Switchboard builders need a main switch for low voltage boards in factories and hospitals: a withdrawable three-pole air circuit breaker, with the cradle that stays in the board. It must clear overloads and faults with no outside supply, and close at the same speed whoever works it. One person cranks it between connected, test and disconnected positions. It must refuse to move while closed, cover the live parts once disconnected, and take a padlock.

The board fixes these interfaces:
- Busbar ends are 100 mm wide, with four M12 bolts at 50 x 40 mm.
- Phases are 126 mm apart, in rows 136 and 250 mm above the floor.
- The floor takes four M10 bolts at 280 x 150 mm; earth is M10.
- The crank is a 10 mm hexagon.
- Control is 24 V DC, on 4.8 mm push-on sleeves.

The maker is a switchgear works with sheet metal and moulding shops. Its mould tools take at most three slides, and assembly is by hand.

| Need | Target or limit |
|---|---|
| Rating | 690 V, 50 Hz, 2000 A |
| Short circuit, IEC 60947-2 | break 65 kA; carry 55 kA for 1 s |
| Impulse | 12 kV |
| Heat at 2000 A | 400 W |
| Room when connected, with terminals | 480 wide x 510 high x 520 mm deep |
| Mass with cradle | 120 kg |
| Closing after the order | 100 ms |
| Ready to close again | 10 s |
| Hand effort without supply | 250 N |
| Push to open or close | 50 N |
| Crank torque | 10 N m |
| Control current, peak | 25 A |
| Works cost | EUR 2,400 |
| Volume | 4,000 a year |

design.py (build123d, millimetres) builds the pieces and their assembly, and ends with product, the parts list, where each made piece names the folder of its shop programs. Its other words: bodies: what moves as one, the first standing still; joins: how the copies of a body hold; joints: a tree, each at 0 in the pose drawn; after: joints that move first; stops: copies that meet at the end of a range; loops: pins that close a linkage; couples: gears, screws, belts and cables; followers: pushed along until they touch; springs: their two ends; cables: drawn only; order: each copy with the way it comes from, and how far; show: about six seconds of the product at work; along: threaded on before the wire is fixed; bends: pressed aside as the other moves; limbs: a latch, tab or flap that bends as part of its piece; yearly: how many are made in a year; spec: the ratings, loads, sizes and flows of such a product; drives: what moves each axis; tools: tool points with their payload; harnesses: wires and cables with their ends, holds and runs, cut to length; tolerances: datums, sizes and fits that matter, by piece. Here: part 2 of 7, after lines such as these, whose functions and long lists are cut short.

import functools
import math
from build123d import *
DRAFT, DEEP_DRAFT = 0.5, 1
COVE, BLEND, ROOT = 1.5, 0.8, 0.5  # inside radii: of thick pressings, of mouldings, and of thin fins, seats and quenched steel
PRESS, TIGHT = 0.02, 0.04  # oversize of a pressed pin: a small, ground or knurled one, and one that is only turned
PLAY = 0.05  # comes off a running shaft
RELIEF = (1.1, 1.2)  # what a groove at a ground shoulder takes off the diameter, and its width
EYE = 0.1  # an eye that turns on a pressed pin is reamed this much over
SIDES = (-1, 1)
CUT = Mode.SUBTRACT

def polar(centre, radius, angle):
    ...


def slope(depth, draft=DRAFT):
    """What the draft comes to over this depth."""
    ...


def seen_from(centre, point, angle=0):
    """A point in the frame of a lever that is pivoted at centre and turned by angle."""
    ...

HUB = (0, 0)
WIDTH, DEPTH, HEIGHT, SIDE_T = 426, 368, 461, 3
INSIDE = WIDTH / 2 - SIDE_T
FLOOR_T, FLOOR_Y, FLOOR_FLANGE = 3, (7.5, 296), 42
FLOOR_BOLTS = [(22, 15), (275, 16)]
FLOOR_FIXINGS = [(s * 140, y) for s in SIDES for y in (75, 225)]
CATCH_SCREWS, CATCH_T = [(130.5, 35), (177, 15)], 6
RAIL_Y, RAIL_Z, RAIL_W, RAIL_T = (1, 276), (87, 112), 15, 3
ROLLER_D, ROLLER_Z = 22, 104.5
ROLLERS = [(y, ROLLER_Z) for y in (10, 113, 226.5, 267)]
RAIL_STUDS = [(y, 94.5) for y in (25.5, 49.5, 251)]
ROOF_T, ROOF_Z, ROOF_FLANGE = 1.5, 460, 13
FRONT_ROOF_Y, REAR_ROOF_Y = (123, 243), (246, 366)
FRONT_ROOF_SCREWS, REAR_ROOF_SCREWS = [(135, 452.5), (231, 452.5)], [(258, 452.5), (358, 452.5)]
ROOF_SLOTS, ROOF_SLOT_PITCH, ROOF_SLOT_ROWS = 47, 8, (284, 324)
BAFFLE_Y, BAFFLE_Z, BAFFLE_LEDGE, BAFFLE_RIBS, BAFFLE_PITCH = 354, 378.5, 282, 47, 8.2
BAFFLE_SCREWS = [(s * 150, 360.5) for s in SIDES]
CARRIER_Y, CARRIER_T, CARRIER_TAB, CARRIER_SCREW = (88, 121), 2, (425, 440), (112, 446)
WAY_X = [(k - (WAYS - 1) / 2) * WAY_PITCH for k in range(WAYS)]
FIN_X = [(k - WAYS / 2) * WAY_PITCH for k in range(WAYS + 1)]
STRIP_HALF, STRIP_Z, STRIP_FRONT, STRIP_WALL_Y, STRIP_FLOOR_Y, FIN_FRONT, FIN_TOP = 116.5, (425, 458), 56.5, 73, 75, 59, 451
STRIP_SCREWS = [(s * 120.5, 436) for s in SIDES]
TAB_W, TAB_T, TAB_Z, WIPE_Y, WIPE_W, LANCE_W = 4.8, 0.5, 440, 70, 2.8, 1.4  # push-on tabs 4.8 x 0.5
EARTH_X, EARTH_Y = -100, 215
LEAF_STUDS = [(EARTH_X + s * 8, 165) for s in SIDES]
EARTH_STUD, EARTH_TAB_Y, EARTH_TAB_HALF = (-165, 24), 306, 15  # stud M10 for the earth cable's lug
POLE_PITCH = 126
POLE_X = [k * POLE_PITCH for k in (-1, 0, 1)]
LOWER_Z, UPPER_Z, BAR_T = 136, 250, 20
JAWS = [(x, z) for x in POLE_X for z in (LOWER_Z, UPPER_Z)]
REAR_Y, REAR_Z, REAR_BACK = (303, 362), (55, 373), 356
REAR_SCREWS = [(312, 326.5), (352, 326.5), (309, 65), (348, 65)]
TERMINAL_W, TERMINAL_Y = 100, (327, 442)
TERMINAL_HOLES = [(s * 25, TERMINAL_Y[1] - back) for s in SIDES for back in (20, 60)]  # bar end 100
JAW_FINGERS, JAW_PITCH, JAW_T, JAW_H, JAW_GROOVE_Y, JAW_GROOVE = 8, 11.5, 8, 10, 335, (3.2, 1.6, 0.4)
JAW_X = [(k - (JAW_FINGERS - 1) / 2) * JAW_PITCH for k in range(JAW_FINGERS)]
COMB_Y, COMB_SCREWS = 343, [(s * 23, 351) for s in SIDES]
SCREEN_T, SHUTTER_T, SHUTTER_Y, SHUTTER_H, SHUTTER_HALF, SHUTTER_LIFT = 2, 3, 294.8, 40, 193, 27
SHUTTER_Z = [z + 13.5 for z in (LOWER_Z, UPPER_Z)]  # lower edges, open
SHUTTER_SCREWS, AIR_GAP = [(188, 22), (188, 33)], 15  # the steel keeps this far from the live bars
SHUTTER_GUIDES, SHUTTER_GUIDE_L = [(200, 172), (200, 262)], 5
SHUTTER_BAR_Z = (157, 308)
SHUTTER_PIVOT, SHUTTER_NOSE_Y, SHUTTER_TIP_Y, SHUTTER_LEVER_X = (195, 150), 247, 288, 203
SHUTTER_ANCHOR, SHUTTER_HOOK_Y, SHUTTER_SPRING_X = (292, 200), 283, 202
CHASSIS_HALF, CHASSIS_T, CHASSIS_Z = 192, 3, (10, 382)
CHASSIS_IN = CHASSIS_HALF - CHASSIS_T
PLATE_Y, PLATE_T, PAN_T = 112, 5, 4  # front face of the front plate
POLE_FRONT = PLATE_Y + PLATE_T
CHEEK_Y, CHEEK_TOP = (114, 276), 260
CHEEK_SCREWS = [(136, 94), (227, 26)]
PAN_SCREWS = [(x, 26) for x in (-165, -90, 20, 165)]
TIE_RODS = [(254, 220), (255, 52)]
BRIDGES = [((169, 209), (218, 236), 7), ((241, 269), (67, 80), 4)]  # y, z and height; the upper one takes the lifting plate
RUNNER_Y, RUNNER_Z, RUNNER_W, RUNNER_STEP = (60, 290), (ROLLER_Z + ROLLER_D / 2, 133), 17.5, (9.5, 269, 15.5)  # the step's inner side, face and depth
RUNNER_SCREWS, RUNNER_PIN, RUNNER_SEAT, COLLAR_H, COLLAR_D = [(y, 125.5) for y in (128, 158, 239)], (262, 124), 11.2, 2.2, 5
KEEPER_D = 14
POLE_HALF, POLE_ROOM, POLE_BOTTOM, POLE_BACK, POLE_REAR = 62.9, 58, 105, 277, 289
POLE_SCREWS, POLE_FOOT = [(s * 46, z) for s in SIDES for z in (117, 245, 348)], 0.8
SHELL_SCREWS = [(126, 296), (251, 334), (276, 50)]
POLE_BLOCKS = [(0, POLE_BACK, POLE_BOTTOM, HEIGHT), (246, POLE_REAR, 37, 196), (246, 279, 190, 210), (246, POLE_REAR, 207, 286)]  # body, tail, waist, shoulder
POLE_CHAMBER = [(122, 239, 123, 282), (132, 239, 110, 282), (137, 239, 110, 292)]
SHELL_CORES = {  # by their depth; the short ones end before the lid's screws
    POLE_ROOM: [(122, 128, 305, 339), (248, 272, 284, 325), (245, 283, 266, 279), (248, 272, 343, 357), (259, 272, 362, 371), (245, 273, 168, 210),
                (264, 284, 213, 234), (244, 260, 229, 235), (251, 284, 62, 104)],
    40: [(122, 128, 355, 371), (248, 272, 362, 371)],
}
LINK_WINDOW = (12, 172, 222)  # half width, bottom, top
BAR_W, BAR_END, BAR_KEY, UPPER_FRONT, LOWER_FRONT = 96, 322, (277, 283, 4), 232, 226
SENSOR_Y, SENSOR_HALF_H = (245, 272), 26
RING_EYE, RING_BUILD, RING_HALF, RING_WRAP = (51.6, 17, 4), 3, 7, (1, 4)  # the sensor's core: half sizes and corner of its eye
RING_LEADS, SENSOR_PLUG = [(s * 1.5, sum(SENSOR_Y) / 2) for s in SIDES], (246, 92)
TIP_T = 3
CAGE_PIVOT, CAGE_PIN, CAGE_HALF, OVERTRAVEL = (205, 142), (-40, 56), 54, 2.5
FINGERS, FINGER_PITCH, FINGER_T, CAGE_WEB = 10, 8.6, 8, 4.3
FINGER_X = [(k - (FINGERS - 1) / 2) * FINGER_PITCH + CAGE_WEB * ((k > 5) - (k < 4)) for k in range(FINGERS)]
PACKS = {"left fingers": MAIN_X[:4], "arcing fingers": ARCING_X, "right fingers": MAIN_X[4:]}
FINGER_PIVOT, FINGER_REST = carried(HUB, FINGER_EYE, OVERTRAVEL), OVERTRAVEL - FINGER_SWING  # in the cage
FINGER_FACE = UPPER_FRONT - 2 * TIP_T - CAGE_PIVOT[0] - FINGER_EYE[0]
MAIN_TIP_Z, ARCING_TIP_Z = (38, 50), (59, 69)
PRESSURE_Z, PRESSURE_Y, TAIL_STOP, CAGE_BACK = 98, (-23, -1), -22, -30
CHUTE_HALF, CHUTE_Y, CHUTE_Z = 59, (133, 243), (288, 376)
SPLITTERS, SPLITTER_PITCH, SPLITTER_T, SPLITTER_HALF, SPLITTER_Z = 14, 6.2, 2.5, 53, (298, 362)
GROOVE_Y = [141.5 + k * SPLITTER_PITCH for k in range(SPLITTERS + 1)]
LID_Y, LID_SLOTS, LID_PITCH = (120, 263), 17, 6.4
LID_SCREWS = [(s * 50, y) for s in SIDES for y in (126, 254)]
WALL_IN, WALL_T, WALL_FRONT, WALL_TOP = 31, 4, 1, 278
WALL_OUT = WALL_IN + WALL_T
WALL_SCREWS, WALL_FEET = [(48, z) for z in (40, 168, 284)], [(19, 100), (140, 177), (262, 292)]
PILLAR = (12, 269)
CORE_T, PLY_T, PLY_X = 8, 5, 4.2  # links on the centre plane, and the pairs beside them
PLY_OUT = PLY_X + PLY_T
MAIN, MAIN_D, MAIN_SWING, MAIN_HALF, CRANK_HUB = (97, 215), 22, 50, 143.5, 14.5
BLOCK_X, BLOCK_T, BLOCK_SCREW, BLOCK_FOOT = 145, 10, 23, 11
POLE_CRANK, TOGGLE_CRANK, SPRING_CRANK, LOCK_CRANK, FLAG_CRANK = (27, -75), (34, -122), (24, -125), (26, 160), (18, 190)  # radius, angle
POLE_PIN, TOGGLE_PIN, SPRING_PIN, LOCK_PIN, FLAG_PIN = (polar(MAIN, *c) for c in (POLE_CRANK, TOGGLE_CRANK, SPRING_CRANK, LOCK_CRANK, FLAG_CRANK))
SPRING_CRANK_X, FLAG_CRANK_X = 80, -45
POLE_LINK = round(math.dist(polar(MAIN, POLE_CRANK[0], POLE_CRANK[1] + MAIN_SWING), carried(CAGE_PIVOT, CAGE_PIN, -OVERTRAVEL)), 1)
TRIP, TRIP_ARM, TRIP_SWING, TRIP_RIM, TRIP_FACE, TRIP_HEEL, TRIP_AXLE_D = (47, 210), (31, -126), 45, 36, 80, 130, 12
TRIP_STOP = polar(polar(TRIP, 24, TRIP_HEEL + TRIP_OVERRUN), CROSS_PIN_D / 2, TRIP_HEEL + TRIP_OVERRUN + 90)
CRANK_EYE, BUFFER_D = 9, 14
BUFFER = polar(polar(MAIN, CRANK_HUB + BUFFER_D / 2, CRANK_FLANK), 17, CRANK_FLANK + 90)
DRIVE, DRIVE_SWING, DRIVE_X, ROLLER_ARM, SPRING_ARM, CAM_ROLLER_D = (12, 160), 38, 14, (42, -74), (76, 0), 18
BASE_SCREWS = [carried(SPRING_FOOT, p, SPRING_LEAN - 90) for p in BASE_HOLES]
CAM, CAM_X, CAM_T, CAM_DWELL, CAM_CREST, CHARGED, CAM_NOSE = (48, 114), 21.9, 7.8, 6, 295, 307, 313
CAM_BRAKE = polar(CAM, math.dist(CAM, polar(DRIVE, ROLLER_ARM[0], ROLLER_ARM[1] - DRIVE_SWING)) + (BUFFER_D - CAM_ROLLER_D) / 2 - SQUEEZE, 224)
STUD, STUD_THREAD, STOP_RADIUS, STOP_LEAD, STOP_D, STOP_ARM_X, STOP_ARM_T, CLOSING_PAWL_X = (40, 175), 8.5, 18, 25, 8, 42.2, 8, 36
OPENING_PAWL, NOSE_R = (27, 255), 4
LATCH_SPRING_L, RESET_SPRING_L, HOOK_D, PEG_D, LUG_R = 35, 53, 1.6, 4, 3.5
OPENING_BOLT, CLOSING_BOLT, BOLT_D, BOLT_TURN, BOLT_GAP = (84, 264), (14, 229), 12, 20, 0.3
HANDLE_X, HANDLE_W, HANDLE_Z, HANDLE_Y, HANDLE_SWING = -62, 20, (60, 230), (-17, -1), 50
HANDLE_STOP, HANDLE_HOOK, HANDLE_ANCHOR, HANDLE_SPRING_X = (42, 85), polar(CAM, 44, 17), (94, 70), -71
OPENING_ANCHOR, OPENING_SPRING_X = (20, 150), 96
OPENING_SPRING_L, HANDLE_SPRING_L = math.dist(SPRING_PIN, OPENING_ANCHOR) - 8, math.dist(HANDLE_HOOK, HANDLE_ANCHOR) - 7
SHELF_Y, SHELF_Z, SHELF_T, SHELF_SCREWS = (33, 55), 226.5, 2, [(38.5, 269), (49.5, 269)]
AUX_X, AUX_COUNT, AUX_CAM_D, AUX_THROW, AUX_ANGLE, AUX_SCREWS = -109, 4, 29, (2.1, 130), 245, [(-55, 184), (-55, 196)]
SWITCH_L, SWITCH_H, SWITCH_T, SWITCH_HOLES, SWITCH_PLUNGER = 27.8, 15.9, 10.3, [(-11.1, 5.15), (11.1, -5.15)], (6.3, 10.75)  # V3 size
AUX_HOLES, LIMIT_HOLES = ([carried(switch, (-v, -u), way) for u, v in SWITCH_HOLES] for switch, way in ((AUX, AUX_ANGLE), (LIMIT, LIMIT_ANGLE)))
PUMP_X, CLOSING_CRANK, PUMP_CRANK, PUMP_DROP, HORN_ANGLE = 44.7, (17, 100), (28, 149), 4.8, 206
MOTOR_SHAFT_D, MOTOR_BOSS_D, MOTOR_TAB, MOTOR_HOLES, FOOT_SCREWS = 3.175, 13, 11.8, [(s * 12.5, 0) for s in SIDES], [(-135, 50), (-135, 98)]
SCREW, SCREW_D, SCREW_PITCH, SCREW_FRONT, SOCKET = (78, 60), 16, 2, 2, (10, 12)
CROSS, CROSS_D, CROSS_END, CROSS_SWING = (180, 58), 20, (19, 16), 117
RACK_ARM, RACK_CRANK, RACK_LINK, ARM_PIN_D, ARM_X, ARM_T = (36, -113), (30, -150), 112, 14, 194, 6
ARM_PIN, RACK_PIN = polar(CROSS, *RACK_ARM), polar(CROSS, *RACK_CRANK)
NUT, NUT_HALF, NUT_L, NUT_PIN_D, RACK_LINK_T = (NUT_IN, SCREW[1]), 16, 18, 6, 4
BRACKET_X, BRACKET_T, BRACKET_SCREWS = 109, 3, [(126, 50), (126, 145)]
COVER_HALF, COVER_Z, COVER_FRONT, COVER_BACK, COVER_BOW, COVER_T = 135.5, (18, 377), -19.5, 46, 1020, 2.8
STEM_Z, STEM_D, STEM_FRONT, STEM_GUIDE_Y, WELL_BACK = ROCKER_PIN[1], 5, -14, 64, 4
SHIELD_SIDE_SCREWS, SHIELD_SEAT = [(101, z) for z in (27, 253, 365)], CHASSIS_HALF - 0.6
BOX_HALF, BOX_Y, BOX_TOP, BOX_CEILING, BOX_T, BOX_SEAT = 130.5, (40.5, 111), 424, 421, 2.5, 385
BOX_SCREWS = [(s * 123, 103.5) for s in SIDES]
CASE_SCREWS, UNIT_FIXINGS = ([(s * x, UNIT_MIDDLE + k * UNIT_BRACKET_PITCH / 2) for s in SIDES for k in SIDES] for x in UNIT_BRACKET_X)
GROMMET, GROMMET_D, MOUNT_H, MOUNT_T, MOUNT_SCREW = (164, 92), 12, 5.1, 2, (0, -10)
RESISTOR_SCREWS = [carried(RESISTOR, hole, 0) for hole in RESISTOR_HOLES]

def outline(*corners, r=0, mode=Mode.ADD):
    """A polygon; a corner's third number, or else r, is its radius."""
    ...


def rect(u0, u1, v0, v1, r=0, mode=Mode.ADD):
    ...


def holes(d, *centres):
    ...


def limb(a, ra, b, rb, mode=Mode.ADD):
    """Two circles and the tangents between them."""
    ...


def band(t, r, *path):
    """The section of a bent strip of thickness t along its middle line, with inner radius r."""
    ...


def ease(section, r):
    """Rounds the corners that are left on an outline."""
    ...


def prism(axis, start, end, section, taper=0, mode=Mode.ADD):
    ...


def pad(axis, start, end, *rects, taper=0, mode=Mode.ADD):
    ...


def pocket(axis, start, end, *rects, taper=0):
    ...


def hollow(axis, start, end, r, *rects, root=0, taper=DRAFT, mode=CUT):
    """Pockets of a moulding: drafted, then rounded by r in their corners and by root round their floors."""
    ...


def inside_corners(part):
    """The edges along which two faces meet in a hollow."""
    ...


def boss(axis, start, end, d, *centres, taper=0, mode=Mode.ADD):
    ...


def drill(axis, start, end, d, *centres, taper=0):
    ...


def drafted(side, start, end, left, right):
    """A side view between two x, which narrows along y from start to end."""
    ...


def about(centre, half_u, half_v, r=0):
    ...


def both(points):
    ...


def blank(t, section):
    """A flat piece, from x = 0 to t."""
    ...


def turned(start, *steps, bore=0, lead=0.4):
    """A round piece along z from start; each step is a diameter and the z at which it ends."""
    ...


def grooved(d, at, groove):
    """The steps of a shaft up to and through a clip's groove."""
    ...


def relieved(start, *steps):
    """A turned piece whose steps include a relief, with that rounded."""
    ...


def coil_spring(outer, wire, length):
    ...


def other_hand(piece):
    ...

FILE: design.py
def make_floor():
    x, z = INSIDE - FLOOR_T / 2, FLOOR_T / 2
    with BuildSketch() as section:
        band(FLOOR_T, FLOOR_T, (-x, FLOOR_FLANGE), (-x, z), (x, z), (x, FLOOR_FLANGE))
    with BuildSketch() as tab:
        band(FLOOR_T, FLOOR_T, (FLOOR_Y[1], z), (EARTH_TAB_Y + z, z), (EARTH_TAB_Y + z, EARTH_STUD[1] + EARTH_TAB_HALF))
    with BuildPart() as part:
        prism("y", *FLOOR_Y, section)
        prism("x", EARTH_STUD[0] - EARTH_TAB_HALF, EARTH_STUD[0] + EARTH_TAB_HALF, tab)
        drill("y", EARTH_TAB_Y, EARTH_TAB_Y + FLOOR_T, 10.5, EARTH_STUD)
        drill("x", -INSIDE, INSIDE, 5.5, *FLOOR_BOLTS, *CATCH_SCREWS)
        drill("z", 0, FLOOR_T, 11, *FLOOR_FIXINGS)  # M10 into the cubicle
        drill("z", 0, FLOOR_T, 4, *LEAF_STUDS)
    return part.part


def make_rail():
    """Bright angle 25 x 15 x 3, DIN 59370."""
    low, high = RAIL_Z
    with BuildSketch() as section:
        outline((0, low), (-RAIL_W, low), (-RAIL_W, high), (RAIL_T - RAIL_W, high), (RAIL_T - RAIL_W, low + RAIL_T), (0, low + RAIL_T))
    with BuildPart() as part:
        prism("y", *RAIL_Y, section)
        drill("x", -RAIL_W, RAIL_T - RAIL_W, 8, *ROLLERS)
        drill("x", -RAIL_W, RAIL_T - RAIL_W, 7, *RAIL_STUDS)
    return part.part


def make_left_rail():
    return other_hand(make_rail())


def make_rail_roller():
    return turned(0, (ROLLER_D, RAIL_W - RAIL_T - 0.6), bore=8 + EYE)


def make_roller_pin():
    return turned(-RAIL_W - SIDE_T, (8 + TIGHT, 0))


def make_rail_stud():
    return turned(-RAIL_W - SIDE_T, (7 + PRESS, -RAIL_W), (8.5, -SIDE_T), (12 + PRESS, 0))


def make_racking_catch():
    """The arm's pin pushes off from the high rear jaw. Racked right out, it stands over the low front one, and the breaker rolls out by hand."""
    front, rear = (ARM_PIN[0] + s * (ARM_PIN_D / 2 + 0.1) for s in SIDES)
    root = CROSS[1] - RACK_ARM[0] - ARM_PIN_D / 2 - 0.5
    low, high = (polar(CROSS, RACK_ARM[0], RACK_ARM[1] + CROSS_SWING)[1] + s * ARM_PIN_D / 2 - 1 for s in SIDES)
    with BuildSketch() as flat:
        outline((122, 7), (191, 7), (191, high), (rear, high), (rear, root, 7), (front, root, 7), (front, low), (122, 43), r=2)
        holes(5, *CATCH_SCREWS)
    return blank(CATCH_T, flat)


def roof(span, screws):
    x, z = INSIDE - ROOF_T / 2, ROOF_Z - ROOF_T / 2
    with BuildSketch() as section:
        band(ROOF_T, ROOF_T, (-x, ROOF_Z - ROOF_FLANGE), (-x, z), (x, z), (x, ROOF_Z - ROOF_FLANGE))
    prism("y", *span, section)
    drill("x", -INSIDE, INSIDE, 3.3, *screws)


def make_front_roof():
    with BuildPart() as part:
        roof(FRONT_ROOF_Y, FRONT_ROOF_SCREWS)
    return part.part


def make_vent_roof():
    with BuildPart() as part:
        roof(REAR_ROOF_Y, REAR_ROOF_SCREWS)
        with BuildSketch(Plane.XY.offset(ROOF_Z)):
            with Locations(*[(0, y) for y in ROOF_SLOT_ROWS]), GridLocations(ROOF_SLOT_PITCH, 0, ROOF_SLOTS, 1):
                Rectangle(4, 30)
        extrude(amount=-ROOF_T, mode=CUT)
        drill("z", ROOF_Z, ROOF_Z - ROOF_T, 4, *BAFFLE_SCREWS)
    return part.part


def make_gas_baffle():
    """Keeps the arc gas off the busbars and turns it up to the roof's slots."""
    top, half = ROOF_Z - ROOF_T, INSIDE - 7
    ribs = [(k - (BAFFLE_RIBS - 1) / 2) * BAFFLE_PITCH for k in range(BAFFLE_RIBS)]
    with BuildPart() as part:
        pad("y", BAFFLE_Y, BAFFLE_Y + 3, (-half, half, BAFFLE_Z - 4, top))
        pad("y", BAFFLE_Y, BAFFLE_LEDGE, (-half, half, BAFFLE_Z - 4, BAFFLE_Z), taper=DRAFT)
        pad("y", BAFFLE_Y, BAFFLE_Y - 2.5, *[(x - 1.5, x + 1.5, BAFFLE_Z - 1, top) for x in ribs], taper=1)
        pad("y", BAFFLE_Y + 3, REAR_ROOF_Y[1] - 1, *[(x - 4.5, x + 4.5, top - 14, top) for x, _ in BAFFLE_SCREWS], taper=DRAFT)
        fillet(inside_corners(part), BLEND)
        drill("z", top, top - 14, 2.8, *BAFFLE_SCREWS)
    return part.part


def make_terminal_carrier():
    t, (front, back) = CARRIER_T, CARRIER_Y
    x, z = INSIDE - t / 2, ROOF_Z - t / 2
    with BuildSketch() as section:
        band(t, t, (front + t / 2, CARRIER_TAB[0]), (front + t / 2, z), (back, z))
    with BuildSketch() as ears:
        band(t, t, (-x, 438), (-x, z), (x, z), (x, 438))
    with BuildPart() as part:
        prism("x", 2 * t - INSIDE, INSIDE - 2 * t, section)
        prism("y", front + 12, back, ears)
        pad("y", front, front + t, (-INSIDE, INSIDE, CARRIER_TAB[0], 452), (-WIDTH / 2, WIDTH / 2, *CARRIER_TAB))
        drill("x", -INSIDE, INSIDE, 3.3, CARRIER_SCREW)
        drill("y", front, front + t, 3.2, *STRIP_SCREWS)
    return part.part


def make_terminal_strip():
    (low, top), back, wall = STRIP_Z, CARRIER_Y[0], (STRIP_WALL_Y, STRIP_FLOOR_Y)
    (screw, z), inner, ear = STRIP_SCREWS[1], FIN_X[-1] + 1, back - 9
    with BuildSketch() as side:
        outline((STRIP_FRONT, low + slope(back - STRIP_FRONT)), (back, low), (back, top), (STRIP_FRONT, top - slope(back - STRIP_FRONT), 3))
    with BuildSketch() as ears:  # cored round the screws' bosses
        outline((inner, low + 2), (screw + 2, low + 2), (screw + 2, z - 2.8), (screw - 2.8, z - 2.8, 2.5), (screw - 2.8, z + 2.8, 2.5), (screw + 2, z + 2.8),
                (screw + 2, top - 2.6), (inner, top - 2.6), r=0.8)
        mirror(about=Plane.YZ)
    with BuildPart() as part:
        pad("y", back, STRIP_FRONT, (-STRIP_HALF, STRIP_HALF, low - 2, HEIGHT), taper=DRAFT)
        pad("y", back, ear, (-STRIP_HALF - 8, STRIP_HALF + 8, low - 2, HEIGHT), taper=DRAFT)
        pocket("y", STRIP_FRONT, STRIP_WALL_Y, (2.5 - STRIP_HALF, STRIP_HALF - 2.5, 0, 2 * HEIGHT), taper=DRAFT)
        pad("y", STRIP_WALL_Y, FIN_FRONT, *[(x - 0.85, x + 0.85, low - 1, FIN_TOP) for x in FIN_X], taper=DRAFT)
        prism("y", back, ear + 2, ears, DRAFT, CUT)
        fillet(inside_corners(part), ROOT)
        prism("x", -WIDTH, WIDTH, side, mode=Mode.INTERSECT)
        hollow("y", back, wall[1], 0.8, *[(x - 3.5, x + 3.5, low - 2, top - 2.4) for x in WAY_X], root=ROOT)
        hollow("y", back, wall[1], 0.8, *[(s * (inner - 0.2), s * (STRIP_HALF - 2), low + 1.8, top - 2.4) for s in SIDES], root=ROOT)
        pocket("y", *wall, *[(x - 2.8, x + 2.8, low - 1, low + 5, ROOT) for x in WAY_X])
        pocket("y", *wall, *[about((x, TAB_Z), TAB_W / 2 + 0.1, TAB_T / 2 + 0.1) for x in WAY_X])
        drill("y", *wall, 2.2, *[(x, FIN_TOP + 2.5) for x in WAY_X])  # for a test probe
        drill("y", back, ear, 2.3, *STRIP_SCREWS)
    return part.part


def make_sliding_contact():
    """A push-on tab in front, held in the wall between a lance and two shoulders, and a leaf that bears on the breaker's blade."""
    root = STRIP_WALL_Y - 4
    with BuildSketch() as section:
        band(TAB_T, 1.2, (root - 6.5, TAB_Z), (83, TAB_Z), (83, 429), (WIPE_Y, BOX_TOP), (WIPE_Y - 5, BOX_TOP + 3))
    with BuildSketch() as lance:
        band(TAB_T, 2, (root, TAB_Z), (root + 0.8, TAB_Z), (STRIP_WALL_Y - 0.1, TAB_Z - 0.55))
    with BuildPart() as part:
        prism("x", -TAB_W / 2, TAB_W / 2, section)
        pad("z", TAB_Z - TAB_T / 2, TAB_Z + TAB_T / 2, (-3, 3, STRIP_FLOOR_Y, STRIP_FLOOR_Y + 3))
        pocket("z", TAB_Z - 7, BOX_CEILING, *[(s * WIPE_W / 2, s * TAB_W, STRIP_FRONT, CARRIER_Y[0]) for s in SIDES])  # so that it stays on the blade
        pocket("z", TAB_Z - TAB_T, TAB_Z + TAB_T, (-LANCE_W, LANCE_W, root, STRIP_WALL_Y + 0.6))
        prism("x", -LANCE_W / 2, LANCE_W / 2, lance)
    return part.part


def make_earth_leaf():
    t, y = 0.8, LEAF_STUDS[0][1]
    with BuildSketch() as section:
        band(t, 4, (y - 8, FLOOR_T + t / 2), (y + 12, FLOOR_T + t / 2), (EARTH_Y, CHASSIS_Z[0] - 0.1), (EARTH_Y + 10, CHASSIS_Z[0] - 3))
    with BuildPart() as part:
        prism("x", -15, 15, section)
        drill("z", 0, CHASSIS_Z[0], 4.5, *[(x - EARTH_X, y) for x, y in LEAF_STUDS])
    return part.part


def make_rear_wall():
    front, back = REAR_Y
    rows = [(61, 103), (LOWER_Z - 27, LOWER_Z + 27), (169, 217), (UPPER_Z - 27, UPPER_Z + 27), (283, 322), (328, 367)]
    with BuildPart() as part:
        pad("y", front, back, (-WIDTH, WIDTH, *REAR_Z), taper=DRAFT)
        pad("y", front, back, (-INSIDE, INSIDE, *REAR_Z), mode=Mode.INTERSECT)
        hollow("y", front, REAR_BACK, 3.5, *[(x - 59.5, x + 59.5, *row) for x in POLE_X for row in rows], root=3, taper=1)
        hollow("y", front, REAR_BACK, 3.5, *[(s * 192, s * 204, *row) for s in SIDES for row in ((72, 166), (178, 256), (268, 320), (333, 367))], root=3, taper=1)
        hollow("y", REAR_BACK, back, ROOT, *[about(jaw, TERMINAL_W / 2 + 0.3, BAR_T / 2 + 0.3) for jaw in JAWS], taper=1)
        drill("y", REAR_BACK, back, 4.5, *[(x, z + s * (BAR_T + JAW_H) / 2) for x, z in JAWS for s in SIDES])
        drill("y", front, front + 14, 3.8, *both(SHUTTER_GUIDES))
        for s in SIDES:
            drill("x", s * INSIDE, s * (INSIDE - 15), 3.8, *REAR_SCREWS)
    return part.part


def make_rear_terminal():
    """The free end is a bar end 100, for four M12 bolts."""
    half, (wide, deep, edge) = BAR_T / 2, JAW_GROOVE
    with BuildPart() as part:
        pad("z", -half, half, (-TERMINAL_W / 2, TERMINAL_W / 2, *TERMINAL_Y))
        pocket("x", -TERMINAL_W / 2, TERMINAL_W / 2, *[about((JAW_GROOVE_Y, s * half), wide / 2, deep) for s in SIDES])
        rims = part.edges().filter_by(Axis.X).filter_by_position(Axis.Y, JAW_GROOVE_Y - wide, JAW_GROOVE_Y + wide).group_by(Axis.Z)
        chamfer(rims[0] + rims[-1], edge)
        drill("z", -half, half, 13.5, *TERMINAL_HOLES)
        drill("z", -half, half, 4, *COMB_SCREWS)
    return part.part


def make_jaw_finger():
    """Bridges the terminal and the breaker's bar; its tooth lies in the terminal's groove."""
    g = JAW_GROOVE_Y
    with BuildSketch() as flat:
        outline((303.5, 4, 2), (309, 0, 6), (315, 0, 2), (317, 1.5), (327, 1.5), (329, 0), (g - 1.5, 0), (g - 1.5, -1.4), (g + 1.5, -1.4), (g + 1.5, 0), (341, 0), (347, 1.5, 2),
                (347, 9, 2), (325, 9), (323, JAW_H), (320, JAW_H), (318, 9), (303.5, 9, 2), r=0.65)
    with BuildPart() as part:
        prism("x", -JAW_T / 2, JAW_T / 2, flat)
    return part.part


def make_jaw_comb():
    with BuildPart() as part:
        pad("z", 0, JAW_H, (-BAR_W / 2, BAR_W / 2, COMB_Y, REAR_BACK, 0.8))
        pocket("z", 0, JAW_H, *[about((x, COMB_Y), JAW_T / 2 + 0.15, 4.5, 0.5) for x in JAW_X])
        drill("z", 0, JAW_H, 4.5, *COMB_SCREWS)
        drill("y", REAR_BACK, REAR_BACK - 7.5, 4, (0, JAW_H / 2))
    return part.part


def make_jaw_spring():
    """One tongue for each finger, set down into it."""
    t = 0.8
    with BuildSketch() as section:
        band(t, 4, (REAR_BACK - 0.3, JAW_H + t / 2), (COMB_Y - 1, JAW_H + t / 2), (319, JAW_H + t / 2 - 0.3))
    with BuildPart() as part:
        prism("x", JAW_X[0] - JAW_T / 2, JAW_X[-1] + JAW_T / 2, section)
        pocket("z", 0, 2 * JAW_H, *[(x + JAW_T / 2, x + JAW_PITCH - JAW_T / 2, 310, COMB_Y, 1) for x in JAW_X[:-1]])
        drill("z", 0, 2 * JAW_H, 4.5, *COMB_SCREWS)
    return part.part


def make_jaw_screen():
    with BuildPart() as part:
        pad("y", -SCREEN_T, 0, (1 - INSIDE, INSIDE - 1, 95, 315, 3))
        pocket("y", -SCREEN_T, 0, *[about(jaw, BAR_W / 2 + 3, BAR_T / 2 + 2, 2) for jaw in JAWS])
        drill("y", -SCREEN_T, 0, 5.5, *both(SHUTTER_GUIDES))
    return part.part


def make_shutter():
    with BuildPart() as part:
        pad("y", 0, SHUTTER_T, (-SHUTTER_HALF, SHUTTER_HALF, 0, SHUTTER_H, 2))
        drill("y", 0, SHUTTER_T, 3.4, *both(SHUTTER_SCREWS))
    return part.part


def make_shutter_bar():
    """Carries both shutters; the lever lifts its lower tab and the spring hangs on the upper."""
    t, (low, high) = SHUTTER_T, SHUTTER_BAR_Z
    front, ((inner, first), (_, last)) = SHUTTER_Y + t, SHUTTER_SCREWS
    with BuildSketch() as section:
        band(t, t, (276, low + t / 2), (front + t / 2, low + t / 2), (front + t / 2, high + t / 2), (277, high + t / 2))
    with BuildPart() as part:
        prism("x", 194, 208, section)
        pad("y", front, front + t, (POLE_PITCH + BAR_W / 2 + AIR_GAP, 194, low + 9, high - 5), *[(inner - 4, 194, edge + first - 5.5, edge + last + 6.5) for edge in SHUTTER_Z])
        pocket("y", front, front + t, *[(x - 3.6, x + 3.6, z - 4, z + SHUTTER_LIFT + 3.5, 3.5) for x, z in SHUTTER_GUIDES])
        drill("y", front, front + t, 3, *[(x, z + edge) for x, z in SHUTTER_SCREWS for edge in SHUTTER_Z])
        drill("z", high, high + t, 3.2, (SHUTTER_SPRING_X, SHUTTER_HOOK_Y))
    return part.part


def make_left_shutter_bar():
    return other_hand(make_shutter_bar())


def make_shutter_guide():
    return turned(0, (7, SHUTTER_T + 0.4), (12, SHUTTER_GUIDE_L), bore=5, lead=0.2)


def make_shutter_lever():
    nose, crown, tip = (seen_from(SHUTTER_PIVOT, p) for p in ((SHUTTER_NOSE_Y, RUNNER_Z[1] + 6), (249, 153), (SHUTTER_TIP_Y, SHUTTER_BAR_Z[0] - 6)))
    wrist = (tip[0] - 14, tip[1] - 2.5)
    with BuildSketch() as flat:
        limb(HUB, 9, crown, 6)
        limb((nose[0] - 2, 0), 6, nose, 6)
        limb(crown, 6, wrist, 4)
        limb(wrist, 4, tip, 6)
        ease(flat, 3)
        holes(8, HUB)
    return blank(4, flat)


def make_lever_stud():
    """Projection welded to the inside of the side plate."""
    return turned(0, (14, 2.9), *grooved(8 - PLAY, 7.1, 6), (8 - PLAY, 9.5))


def make_shutter_anchor():
    hook = INSIDE - SHUTTER_SPRING_X
    return turned(-SIDE_T, (8 + TIGHT, 0), (10, 2), (6, hook - 1), (4.5, hook + 1), (6, hook + 4))


# Chassis


def make_front_plate():
    t, top = PLATE_T, CHASSIS_Z[1]
    x, y = CHASSIS_IN - t / 2, PLATE_Y + t / 2
    with BuildSketch() as plan:
        band(t, t, (-x, 92), (-x, y), (x, y), (x, 92))
    with BuildSketch() as shelf:
        band(t, t, (y, top - 20), (y, top - t / 2), (COVER_BACK + 1, top - t / 2))
    through = ("y", PLATE_Y, POLE_FRONT)
    half, low, high = LINK_WINDOW
    with BuildPart() as part:
        prism("z", 16, top - 2 * t - 1, plan)
        prism("x", -BOX_HALF, BOX_HALF, shelf)
        pocket("z", top - t, top, (-112, 112, 57, 80, 4))  # for the control wires
        drill("z", top - t, top, 4, *BOX_SCREWS)
        pocket(*through, *[(p - half, p + half, low, high, 3) for p in POLE_X])
        pocket(*through, *[about((SCREW[0] + s * (NUT_HALF + 2.2), 50), 3.5, 18, 2) for s in SIDES])
        drill(*through, 14, SCREW)
        drill(*through, 5.5, *[(p + x, z) for p in POLE_X for x, z in POLE_SCREWS])
        drill(*through, 4.5, *PAN_SCREWS)
        drill(*through, 5, *both(WALL_SCREWS), *BRACKET_SCREWS, *FOOT_SCREWS, *both([(BLOCK_X + BLOCK_T / 2, MAIN[1] + s * BLOCK_SCREW) for s in SIDES]))
        drill(*through, 4, *AUX_SCREWS, *UNIT_FIXINGS, *[(place.position.X, place.position.Z) for place in PLACES["Mount screw"][:-1]])
        drill(*through, 3, *RESISTOR_SCREWS)
        drill(*through, GROMMET_D, GROMMET)
        drill("x", -CHASSIS_IN, CHASSIS_IN, 4, *SHIELD_SIDE_SCREWS)
    return part.part


def make_pan():
    t, back = PAN_T, CHEEK_Y[1]
    x, z = CHASSIS_IN - t / 2, CHASSIS_Z[0] + t / 2
    with BuildSketch() as across:
        band(t, t, (-x, POLE_BOTTOM - 1), (-x, z), (x, z), (x, POLE_BOTTOM - 1))
    with BuildSketch() as along:
        band(t, t, (POLE_FRONT + t / 2, 35), (POLE_FRONT + t / 2, z), (back - t / 2, z), (back - t / 2, 35))
    with BuildPart() as part:
        prism("y", POLE_FRONT + 9, 242, across)
        prism("x", 10 - CHASSIS_IN, CHASSIS_IN - 10, along)
        pocket("x", -CHASSIS_IN, CHASSIS_IN, (CROSS[0] - 14, CROSS[0] + 14, CROSS[1] - 14, 130, 13))
        pocket("y", POLE_FRONT, POLE_FRONT + t, (SCREW[0] - NUT_HALF - 8, SCREW[0] + NUT_HALF + 8, 28, 40, 2))  # for the racking links
        drill("x", -CHASSIS_IN, CHASSIS_IN, 4, *CHEEK_SCREWS)
        drill("y", POLE_FRONT, POLE_FRONT + t, 4, *PAN_SCREWS)
    return part.part


def countersinks(x, d, *centres):
    """For ISO 10642 heads, in a face that looks toward +x."""
    with Locations(Plane.YZ.offset(x)), Locations(*centres):
        CounterSinkHole(d / 2 + 0.25, 1.12 * d, depth=4, counter_sink_angle=90)


def cheek_blank():
    with BuildSketch() as flat:
        rect(*CHEEK_Y, CHASSIS_Z[0], CHEEK_TOP, 2)
        rect(162, 175, 145, 166, 2, mode=CUT)
        holes(10, (144, 158))
        holes(5, (268, CHEEK_SCREWS[1][1]))
        holes(23, CROSS)
        holes(6.6, *TIE_RODS)
        holes(6 - PRESS, RUNNER_PIN)
    return blank(CHASSIS_T, flat)


@functools.cache
def make_cheek():
    t = CHASSIS_T
    with BuildPart() as part:
        add(cheek_blank())
        for (start, end), span, high in BRIDGES:
            with BuildSketch(mode=Mode.PRIVATE) as bridge:
                band(t, t / 2, (t / 2, start - t), (t / 2, start), (t / 2 + high, start + high), (t / 2 + high, end - high), (t / 2, end), (t / 2, end + t))
            pocket("x", 0, t, (start, end, *span))
            prism("z", *span, bridge)
        boss("x", t, t + COLLAR_H, COLLAR_D + t, *RUNNER_SCREWS)  # drawn collars
        drill("x", 0, t + COLLAR_H, COLLAR_D, *RUNNER_SCREWS)
        countersinks(t, 4, *CHEEK_SCREWS)
    return part.part


def make_left_cheek():
    return other_hand(make_cheek())


def make_runner():
    """Rides on the cradle's rollers; the step at its rear lifts the shutter lever, and lets it right down before the test position.
    Beside the lever the runner keeps its full height, to bear on the rollers."""
    (front, back), (low, high), (inner, face, deep) = RUNNER_Y, RUNNER_Z, RUNNER_STEP
    with BuildSketch() as side:
        outline((front, low, 3), (back, low, 1.5), (back, high, 1.5), (front, high, 3))
        holes(COLLAR_D + 0.5, *RUNNER_SCREWS)
        holes(6 + EYE, RUNNER_PIN)
    with BuildSketch() as step:
        outline((face - 2, high), (face, high, 1), (face, high - deep, 3), (back + 1, high - deep), (back + 1, high + 1), (face - 2, high + 1))
    with BuildPart() as part:
        prism("x", 0, RUNNER_W, side)
        prism("x", inner, RUNNER_W, step, mode=CUT)
        drill("x", 0, COLLAR_H + 0.5, COLLAR_D + CHASSIS_T + 0.2, *RUNNER_SCREWS)
        drill("x", RUNNER_SEAT, RUNNER_W, 11, *RUNNER_SCREWS)
    return part.part


def make_left_runner():
    return other_hand(make_runner())


def make_keeper():
    """Projection welded to the cheek. It runs under the rail, and keeps the breaker from rearing as its bars are pushed into the jaws."""
    return turned(0, (KEEPER_D, 10))


def tapped_rod(d, half, thread, deep):
    with BuildPart() as part:
        add(turned(-half, (d, half)))
        for s in SIDES:
            drill("z", s * half, s * (half - deep), thread)
    return part.part


def make_tie_rod():
    return tapped_rod(10, CHASSIS_IN, 6, 16)


# Poles


def pole_block():
    """A pole's outside, from its middle plane to its right side."""
    front = POLE_FRONT + POLE_FOOT
    with BuildPart() as part:
        for block in POLE_BLOCKS:
            pad("x", 0, POLE_HALF, block, taper=DRAFT)
        fillet(part.edges().group_by(Axis.X)[1], 2)
        pad("x", 0, POLE_HALF, (front, POLE_REAR, 0, CHASSIS_Z[1]), mode=Mode.INTERSECT)
        pad("y", front, POLE_FRONT, *[about(p, 14, 9, 3) for p in POLE_SCREWS if p[0] > 0])
    return part.part


@functools.cache
def pole_half():
    top, (chute_front, chute_back), (ledge, lid), (key_front, key_back, key) = CHASSIS_Z[1], CHUTE_Y, CHUTE_Z, BAR_KEY
    gape, sensor = slope(POLE_ROOM), (sum(SENSOR_Y) / 2, LOWER_Z)
    with BuildPart() as room:
        for bay in POLE_CHAMBER:
            pad("x", 0, POLE_ROOM, bay, taper=DRAFT)
        fillet(room.edges().group_by(Axis.X)[1], 3)
        hollow("x", POLE_ROOM, POLE_SCREWS[-2][0] - 6, 2, about((POLE_FRONT + 9, POLE_SCREWS[-2][1]), 7, 6), taper=1)
        drill("x", POLE_ROOM, CAGE_HALF + 0.3, 22, CAGE_PIVOT, taper=1)
        fillet(room.edges().group_by(Axis.X)[-1], 2.5)
    with BuildPart() as part:
        add(pole_block())
        add(room.part, mode=CUT)
        hollow("z", top, lid, 1, (-CHUTE_HALF, CHUTE_HALF, *LID_Y), root=BLEND)
        hollow("z", top, ledge, 2, (-CHUTE_HALF, CHUTE_HALF, chute_front, chute_back), root=COVE)
        hollow("x", 0, POLE_ROOM, 2, about(sensor, sensor[0] - SENSOR_Y[0] + gape, SENSOR_HALF_H + gape), root=COVE)
        for deep, cores in SHELL_CORES.items():
            hollow("x", 0, deep, 2, *cores, root=COVE)
        pocket("x", 0, 4, about((sensor[0], 107), 4, 5), taper=1)
        pocket("x", 0, 4, about(SENSOR_PLUG, 7, 3.5), taper=1)  # panel cut-out for a JST SM 2 housing
        for z in (LOWER_Z, UPPER_Z):
            low, high = (z + s * (BAR_T / 2 + slope(BAR_W / 2)) for s in SIDES)
            pocket("x", 0, BAR_W / 2 + 0.1, (230, DEPTH, low, high), taper=DRAFT)
            pad("z", low, high, (BAR_W / 2 - key + 0.1, POLE_ROOM, key_front + 0.1, key_back - 0.1, (key_back - key_front) / 2 - 0.1))
        hollow("x", 0, LINK_WINDOW[0], 2, (PLATE_Y, 125, *LINK_WINDOW[1:]), root=COVE, taper=1)
        drill("x", 0, POLE_ROOM, 10, CAGE_PIVOT)
        drill("x", 0, POLE_HALF, 10.2 + 2 * slope(POLE_HALF), *TIE_RODS, taper=DRAFT)
        drill("y", POLE_FRONT, POLE_FRONT + 12.5, 3.8, *[p for p in POLE_SCREWS if p[0] > 0])
        drill("z", lid, lid - 14, 2.8, *[p for p in LID_SCREWS if p[0] > 0])
    return part.part


def make_right_shell():
    with BuildPart() as part:
        add(pole_half())
        drill("x", 0, 16, 3.3, *SHELL_SCREWS)
        drill("x", POLE_HALF, 16, 5, *SHELL_SCREWS, taper=DRAFT)
    return part.part


def make_left_shell():
    with BuildPart() as part:
        add(other_hand(pole_half()))
        drill("x", 0, -6, 4.5, *SHELL_SCREWS)
        drill("x", -POLE_HALF, -6, 9.6, *SHELL_SCREWS, taper=DRAFT)
    return part.part


def pole_bar(front):
    key_front, key_back, key = BAR_KEY
    with BuildPart() as part:
        pad("z", -BAR_T / 2, BAR_T / 2, (-BAR_W / 2, BAR_W / 2, front, BAR_END))
        chamfer(part.edges().filter_by(Axis.X).group_by(Axis.Y)[-1], 3)  # leads into the jaws
        pocket("z", -BAR_T / 2, BAR_T / 2, *[(s * (BAR_W / 2 - key), s * BAR_W, key_front, key_back, (key_back - key_front) / 2) for s in SIDES])
    return part.part


def make_upper_bar():
    return pole_bar(UPPER_FRONT)


def make_lower_bar():
    return pole_bar(LOWER_FRONT)


def contact_tip(width, low, high):
    with BuildPart() as part:
        pad("y", 0, TIP_T, (-width / 2, width / 2, low, high))
    return part.part


def make_fixed_pad():
    return contact_tip(4 * FINGER_PITCH + 1, -8, 8)


def make_main_tip():
    return contact_tip(FINGER_T, *MAIN_TIP_Z)


def make_arcing_tip():
    return contact_tip(FINGER_T, *ARCING_TIP_Z)


def make_rear_arc_runner():
    """Its upright face is the fixed arcing contact, which stands proud of the pad so that it parts last."""
    t, foot = 3, BAR_T / 2 + 1.5
    face = UPPER_FRONT - TIP_T - 1.5 + t / 2
    with BuildSketch() as section:
        band(t, 2.5, (238, foot), (face, foot), (face, 27), (235.5, 46), (235.5, 100))
    with BuildPart() as part:
        prism("x", -15, 15, section)
    return part.part

def finger(*head):
    """About its eye, upright when closed. A fault current drives the long tail forward and so presses the tip on, by more than the contact repels it.
    The tail stops on the cage; the notch seats the spring."""
    seat, z = PRESSURE_Y[1], PRESSURE_Z
    notch = [(seat - 1.5, z + 8, 1), (seat - 1.5, z + 4.2), (seat, z + 4.2), (seat, z - 4.2), (seat - 1.5, z - 4.2)]
    notch, tail = ([(*seen_from(FINGER_PIVOT, (u, v), FINGER_REST), *r) for u, v, *r in corners] for corners in (notch, [(TAIL_STOP, 4, 8), (TAIL_STOP, -8.5, 1)]))
    with BuildSketch() as flat:
        outline(*tail, (-12.5, -74, 1), (-12.5, -58, 8), (5, -36, 8), (5, -20, 8), (10.5, -6, 8), (FINGER_FACE, 30, 4), *head, *notch, (-11, 0, 20), (-10, -30, 20))
        holes(10, HUB)
    with BuildPart() as part:
        prism("x", -FINGER_T / 2, FINGER_T / 2, flat)
    return part.part


def make_main_finger():
    return finger((FINGER_FACE, MAIN_TIP_Z[1]), (3, MAIN_TIP_Z[1], 4))


def make_arcing_finger():
    return finger((FINGER_FACE, ARCING_TIP_Z[1] + 1), (6, 83, 2), (1, 82, 2), (3, MAIN_TIP_Z[1], 8))


def make_contact_cage():
    """Two webs between the packs of fingers lead the force of their pin to the link's lugs."""
    floor, back, (y, z), side = PRESSURE_Y[0], CAGE_BACK, CAGE_PIN, FINGER_T / 2 + 0.3 + slope(20 - TAIL_STOP)
    with BuildSketch() as cheeks:
        outline((back, 108), (-8, 107.5), (14, 74), (14, -4), (4, -13.5), (back, -14), r=4)
        holes(10.2, HUB, FINGER_PIVOT)
    with BuildSketch() as seats:  # for the fingers' tails and the springs
        outline((20, -16), (TAIL_STOP, -16), (TAIL_STOP, 20, 10), (floor + 7, 40, 10), (floor + 7, PRESSURE_Z - 5.3, BLEND), (floor, PRESSURE_Z - 4.6, BLEND),
                (floor, PRESSURE_Z + 4.6, BLEND), (20, PRESSURE_Z + 9))
    with BuildSketch() as lug:
        outline((back + 1, z - 24), (back + 1, z + 20), (y - 9, z + 6, 7), (y - 9, z - 6, 7))
        holes(8, CAGE_PIN)
    with BuildPart() as part:
        prism("x", -CAGE_HALF, CAGE_HALF, cheeks)
        for s in SIDES:
            add(drafted(lug, back + 1, y - 10, s * (PLY_X - slope(11)), s * (PLY_OUT + slope(5))))
        fillet(inside_corners(part), COVE)
        for left, right in ((pack[0] - side, pack[-1] + side) for pack in PACKS.values()):
            hollow("y", 20, floor + 4, 2, (left, right, -20, 115), root=COVE)
            with BuildPart(mode=CUT) as core:
                add(drafted(seats, 20, floor - 1, left, right))
                fillet(core.faces().filter_by(lambda face: abs(face.normal_at().X) > 0.9).edges().filter_by_position(Axis.Y, back, 19), ROOT)
        boss("y", floor, floor + 3, 4.6, *[(x, PRESSURE_Z) for x in FINGER_X], taper=3)
    return part.part


def make_finger_pin():
    return clipped_pin(10 - PLAY, CAGE_HALF + 0.2)


def make_cage_axle():
    return turned(0.3 - POLE_ROOM, (10 - PLAY, POLE_ROOM - 0.3))


def make_pressure_spring():
    return coil_spring(7.6, 1.3, PRESSURE_Y[1] - PRESSURE_Y[0])


def link(length, r, t, first, second):
    with BuildSketch() as flat:
        limb(HUB, r, (length, 0), r)
        holes(first, HUB)
        holes(second, (length, 0))
    return blank(t, flat)


def make_pole_link():
    return link(POLE_LINK, 8.5, CORE_T, 8, 8)


def make_link_pin():
    d, (less, wide) = 8 - PLAY, RELIEF
    return relieved(-PLY_OUT - 1.5, (11, -PLY_OUT), (d - less, wide - PLY_OUT), *grooved(d, PLY_OUT + 0.1, 6), (d, PLY_OUT + 2.2))


def sensor_ring(ends=0, limbs=0):
    """The core, with so much wrapped on its short ends and on its long limbs."""
    (half_x, half_z, r), middle = RING_EYE, sum(SENSOR_Y) / 2
    span = (middle - RING_HALF - limbs, middle + RING_HALF + limbs)
    with BuildPart() as part:
        pad("y", *span, about(HUB, half_x + RING_BUILD + ends, half_z + RING_BUILD + limbs, r + RING_BUILD))
        pocket("y", *span, about(HUB, half_x - ends, half_z - limbs, r - ends))
    return part.part


def make_sensor_core():
    return sensor_ring()


def make_sensor_winding():
    with BuildPart() as part:
        add(sensor_ring(*RING_WRAP))
        add(sensor_ring(), mode=CUT)
        drill("z", -SENSOR_HALF_H, -RING_EYE[1], 2, *RING_LEADS)  # where its start and finish come out
    return part.part


def make_current_sensor():
    """The resin round the current transformer on the lower bar."""
    with BuildPart() as part:
        pad("y", SENSOR_Y[0] + 0.2, SENSOR_Y[1] - 0.2, about(HUB, POLE_ROOM - 0.2, SENSOR_HALF_H, 8))
        fillet(part.faces().filter_by(Axis.Y).edges(), 2)
        pocket("y", *SENSOR_Y, about(HUB, BAR_W / 2 + 0.1, BAR_T / 2 + 0.5))
        add([make_sensor_core(), make_sensor_winding()], mode=CUT)
        drill("z", -SENSOR_HALF_H, -RING_EYE[1], 7, (0, RING_LEADS[0][1]))  # for the leads
    return part.part


def make_chute_body():
    (front, back), (low, top) = CHUTE_Y, CHUTE_Z
    half, gape = CHUTE_HALF - 0.2, 0.1 + slope(SPLITTER_Z[1] - SPLITTER_Z[0])
    with BuildPart() as part:
        pad("z", top, low, (-half, half, front + 0.2, back - 0.2), taper=DRAFT)
        fillet(part.edges().group_by(Axis.Z)[1], 2)
        fillet(part.edges().group_by(Axis.Z)[0], COVE)
        pocket("z", top, low, (-50.5, 50.5, front + 3.8, back - 3.8), taper=DRAFT)
        pocket("z", *SPLITTER_Z[::-1], *[about((0, y), SPLITTER_HALF + gape, SPLITTER_T / 2 + gape) for y in GROOVE_Y], taper=DRAFT)
        pocket("z", top, SPLITTER_Z[1], (-54.5, 54.5, front + 3, back - 3), taper=DRAFT)
    return part.part


def make_splitter():
    low, high = SPLITTER_Z
    with BuildSketch() as flat:
        outline((-SPLITTER_HALF, low), (-36, low), (-5, low + 26), (0, low + 42, 1.5), (5, low + 26), (36, low), (SPLITTER_HALF, low), (SPLITTER_HALF, high), (-SPLITTER_HALF, high), r=1.3)
    with BuildPart() as part:
        prism("y", -SPLITTER_T / 2, SPLITTER_T / 2, flat)
    return part.part


def make_front_arc_runner():
    low, high = SPLITTER_Z
    with BuildSketch() as tongue:
        band(SPLITTER_T, SPLITTER_T, (0, low + 1), (0, low - 5), (15, low - 14))
    with BuildPart() as part:
        pad("y", -SPLITTER_T / 2, SPLITTER_T / 2, (-SPLITTER_HALF, SPLITTER_HALF, low, high, 1.3))
        prism("x", -15, 15, tongue)
    return part.part


def vents(count, low, high):
    hollow("z", high, low, 1, *[about((0, sum(CHUTE_Y) / 2 + (k - (count - 1) / 2) * LID_PITCH), 49, 1.5) for k in range(count)], taper=1)


def make_chute_baffle():
    """Holds the plates down; its slots lie between the lid's."""
    (front, back), low, top = CHUTE_Y, SPLITTER_Z[1], CHUTE_Z[1]
    with BuildPart() as part:
        pad("z", top, low, (-54.3, 54.3, front + 3.2, back - 3.2), taper=DRAFT)
        fillet(part.edges().group_by(Axis.Z)[1], 1)
        hollow("z", top, low + 4, 2, (-51, 51, front + 6, back - 6), root=COVE, taper=1)
        vents(LID_SLOTS - 3, low, low + 4)
    return part.part


def make_chute_lid():
    low, top = CHUTE_Z[1], CHASSIS_Z[1]
    with BuildPart() as part:
        pad("z", top, low, (0.2 - CHUTE_HALF, CHUTE_HALF - 0.2, LID_Y[0] + 0.2, LID_Y[1] - 0.2), taper=1)
        fillet(part.edges().group_by(Axis.Z)[1], 1)
        chamfer(part.edges().group_by(Axis.Z)[0], 0.6)
        vents(LID_SLOTS, low, top)
        drill("z", low, top, 4, *LID_SCREWS)
        drill("z", top, top - 3, 7.4, *LID_SCREWS)
        drill("z", top, top - 3, 12, (0, 252))
    return part.part


# Main shaft


def make_main_shaft():
    end = BLOCK_X + BLOCK_T
    return turned(-end, (20 - PLAY, 0.1 - MAIN_HALF), (MAIN_D, MAIN_HALF - 0.1), (20 - PLAY, end))


def crank(t, hub, bore, eye, hole, *arms):
    with BuildSketch() as flat:
        for arm in arms:
            limb(HUB, hub, polar(HUB, *arm), eye)
        holes(bore, HUB)
        holes(hole, *[polar(HUB, *arm) for arm in arms])
    return blank(t, flat)


def make_pole_crank():
    return crank(PLY_T, CRANK_HUB, MAIN_D, CRANK_EYE, 8, POLE_CRANK)


def make_centre_crank():
    return crank(PLY_T, CRANK_HUB, MAIN_D, CRANK_EYE, 8, POLE_CRANK, TOGGLE_CRANK)


def make_spring_crank():
    return crank(PLY_T, CRANK_HUB, MAIN_D, 6.5, 6, SPRING_CRANK, LOCK_CRANK)


def make_flag_crank():
    return crank(PLY_T, CRANK_HUB, MAIN_D, 5.5, PEG_D - PRESS, FLAG_CRANK)


def make_catch_crank():
    with BuildSketch() as flat:
        limb(HUB, CRANK_HUB, polar(HUB, *PUMP_CRANK), 4)
        holes(MAIN_D, HUB)
    return blank(PLY_T, flat)


def make_auxiliary_cam():
    length = AUX_COUNT * SWITCH_T
    with BuildPart() as part:
        add(turned(0, (AUX_CAM_D, length)))
        drill("z", 0, length, MAIN_D, seen_from(polar(HUB, *AUX_THROW), HUB))
    return part.part


def make_switch_bracket():
    t, x = BRACKET_T, AUX_X + AUX_COUNT * SWITCH_T
    with BuildSketch() as plan:
        band(t, t / 2, (x + t / 2, 74), (x + t / 2, PLATE_Y - t / 2), (-49, PLATE_Y - t / 2))
    with BuildPart() as part:
        prism("z", 178, 202, plan)
        drill("x", x, x + t, 3, *AUX_HOLES)
        drill("y", PLATE_Y - t, PLATE_Y, 4.5, *AUX_SCREWS)
    return part.part


def make_bearing_block():
    back, seat = PLATE_Y - MAIN[0], PLATE_Y - BLOCK_FOOT - MAIN[0]
    with BuildSketch() as side:
        outline((back, -30, 0), (back, 30, 0), (seat, 30, 1), (seat, 17, 1.5), (-17, 17, 12), (-17, -17, 12), (seat, -17, 1.5), (seat, -30, 1))
        holes(23, HUB)
    with BuildPart() as part:
        prism("x", -BLOCK_T / 2, BLOCK_T / 2, side)
        drill("y", 0, back, 5.5, (0, -BLOCK_SCREW), (0, BLOCK_SCREW))
    return part.part


def make_spring_pin():
    """One groove takes the handle spring's hook, the other the opening spring's."""
    near, far = HANDLE_X - PLY_T / 2 - HANDLE_SPRING_X, OPENING_SPRING_X - SPRING_CRANK_X - PLY_T
    return turned(-PLY_T, (6 + PRESS, 0), (8, near - 1), (6, near + 1), (8, far - 1.75), (5, far + 1.75), (8, far + 4))


def make_spring_anchor():
    hook = BRACKET_X - OPENING_SPRING_X
    return turned(-BRACKET_T, (6 + PRESS, 0), (10, 3), (8, hook - 1.75), (5, hook + 1.75), (8, hook + 4))


def make_opening_spring():
    return coil_spring(20.5, 3, OPENING_SPRING_L)


# Mechanism


@functools.cache
def mechanism_wall():
    t, low, top = WALL_T, WALL_FEET[0][0], WALL_FEET[-1][1]
    heel = PLATE_Y - 2 * t - 2
    with BuildSketch() as side:
        outline((WALL_FRONT, 84), (8, 75), (8, 45), (52, low), (heel, low, 0), (heel, top, 0), (88, top), (74, WALL_TOP), (WALL_FRONT, WALL_TOP), r=6)
        limb(MAIN, MAIN_D / 2 + 0.1, (PLATE_Y, MAIN[1]), MAIN_D / 2 + 0.1, mode=CUT)
        holes(18, CAM)
        holes(14, TOGGLE_PIN)
        holes(BOLT_D, OPENING_BOLT, CLOSING_BOLT)
        holes(10, TRIP, DRIVE)
        holes(8, OPENING_PAWL, STUD, (STEM_GUIDE_Y, STEM_Z))
        holes(6, BUFFER, TRIP_STOP, CAM_BRAKE)
        holes(6.4, *BASE_SCREWS)
        holes(5.5, PILLAR)
    with BuildSketch() as flange:
        band(t, t, (WALL_IN + t / 2, heel), (WALL_IN + t / 2, PLATE_Y - t / 2), (57, PLATE_Y - t / 2))
    with BuildPart() as part:
        prism("x", WALL_IN, WALL_OUT, side)
        for foot in WALL_FEET:
            prism("z", *foot, flange)
        drill("y", PLATE_Y - t, PLATE_Y, 5.5, *WALL_SCREWS)
        drill("x", WALL_IN, WALL_OUT, 4, *SHELF_SCREWS)
    return part.part
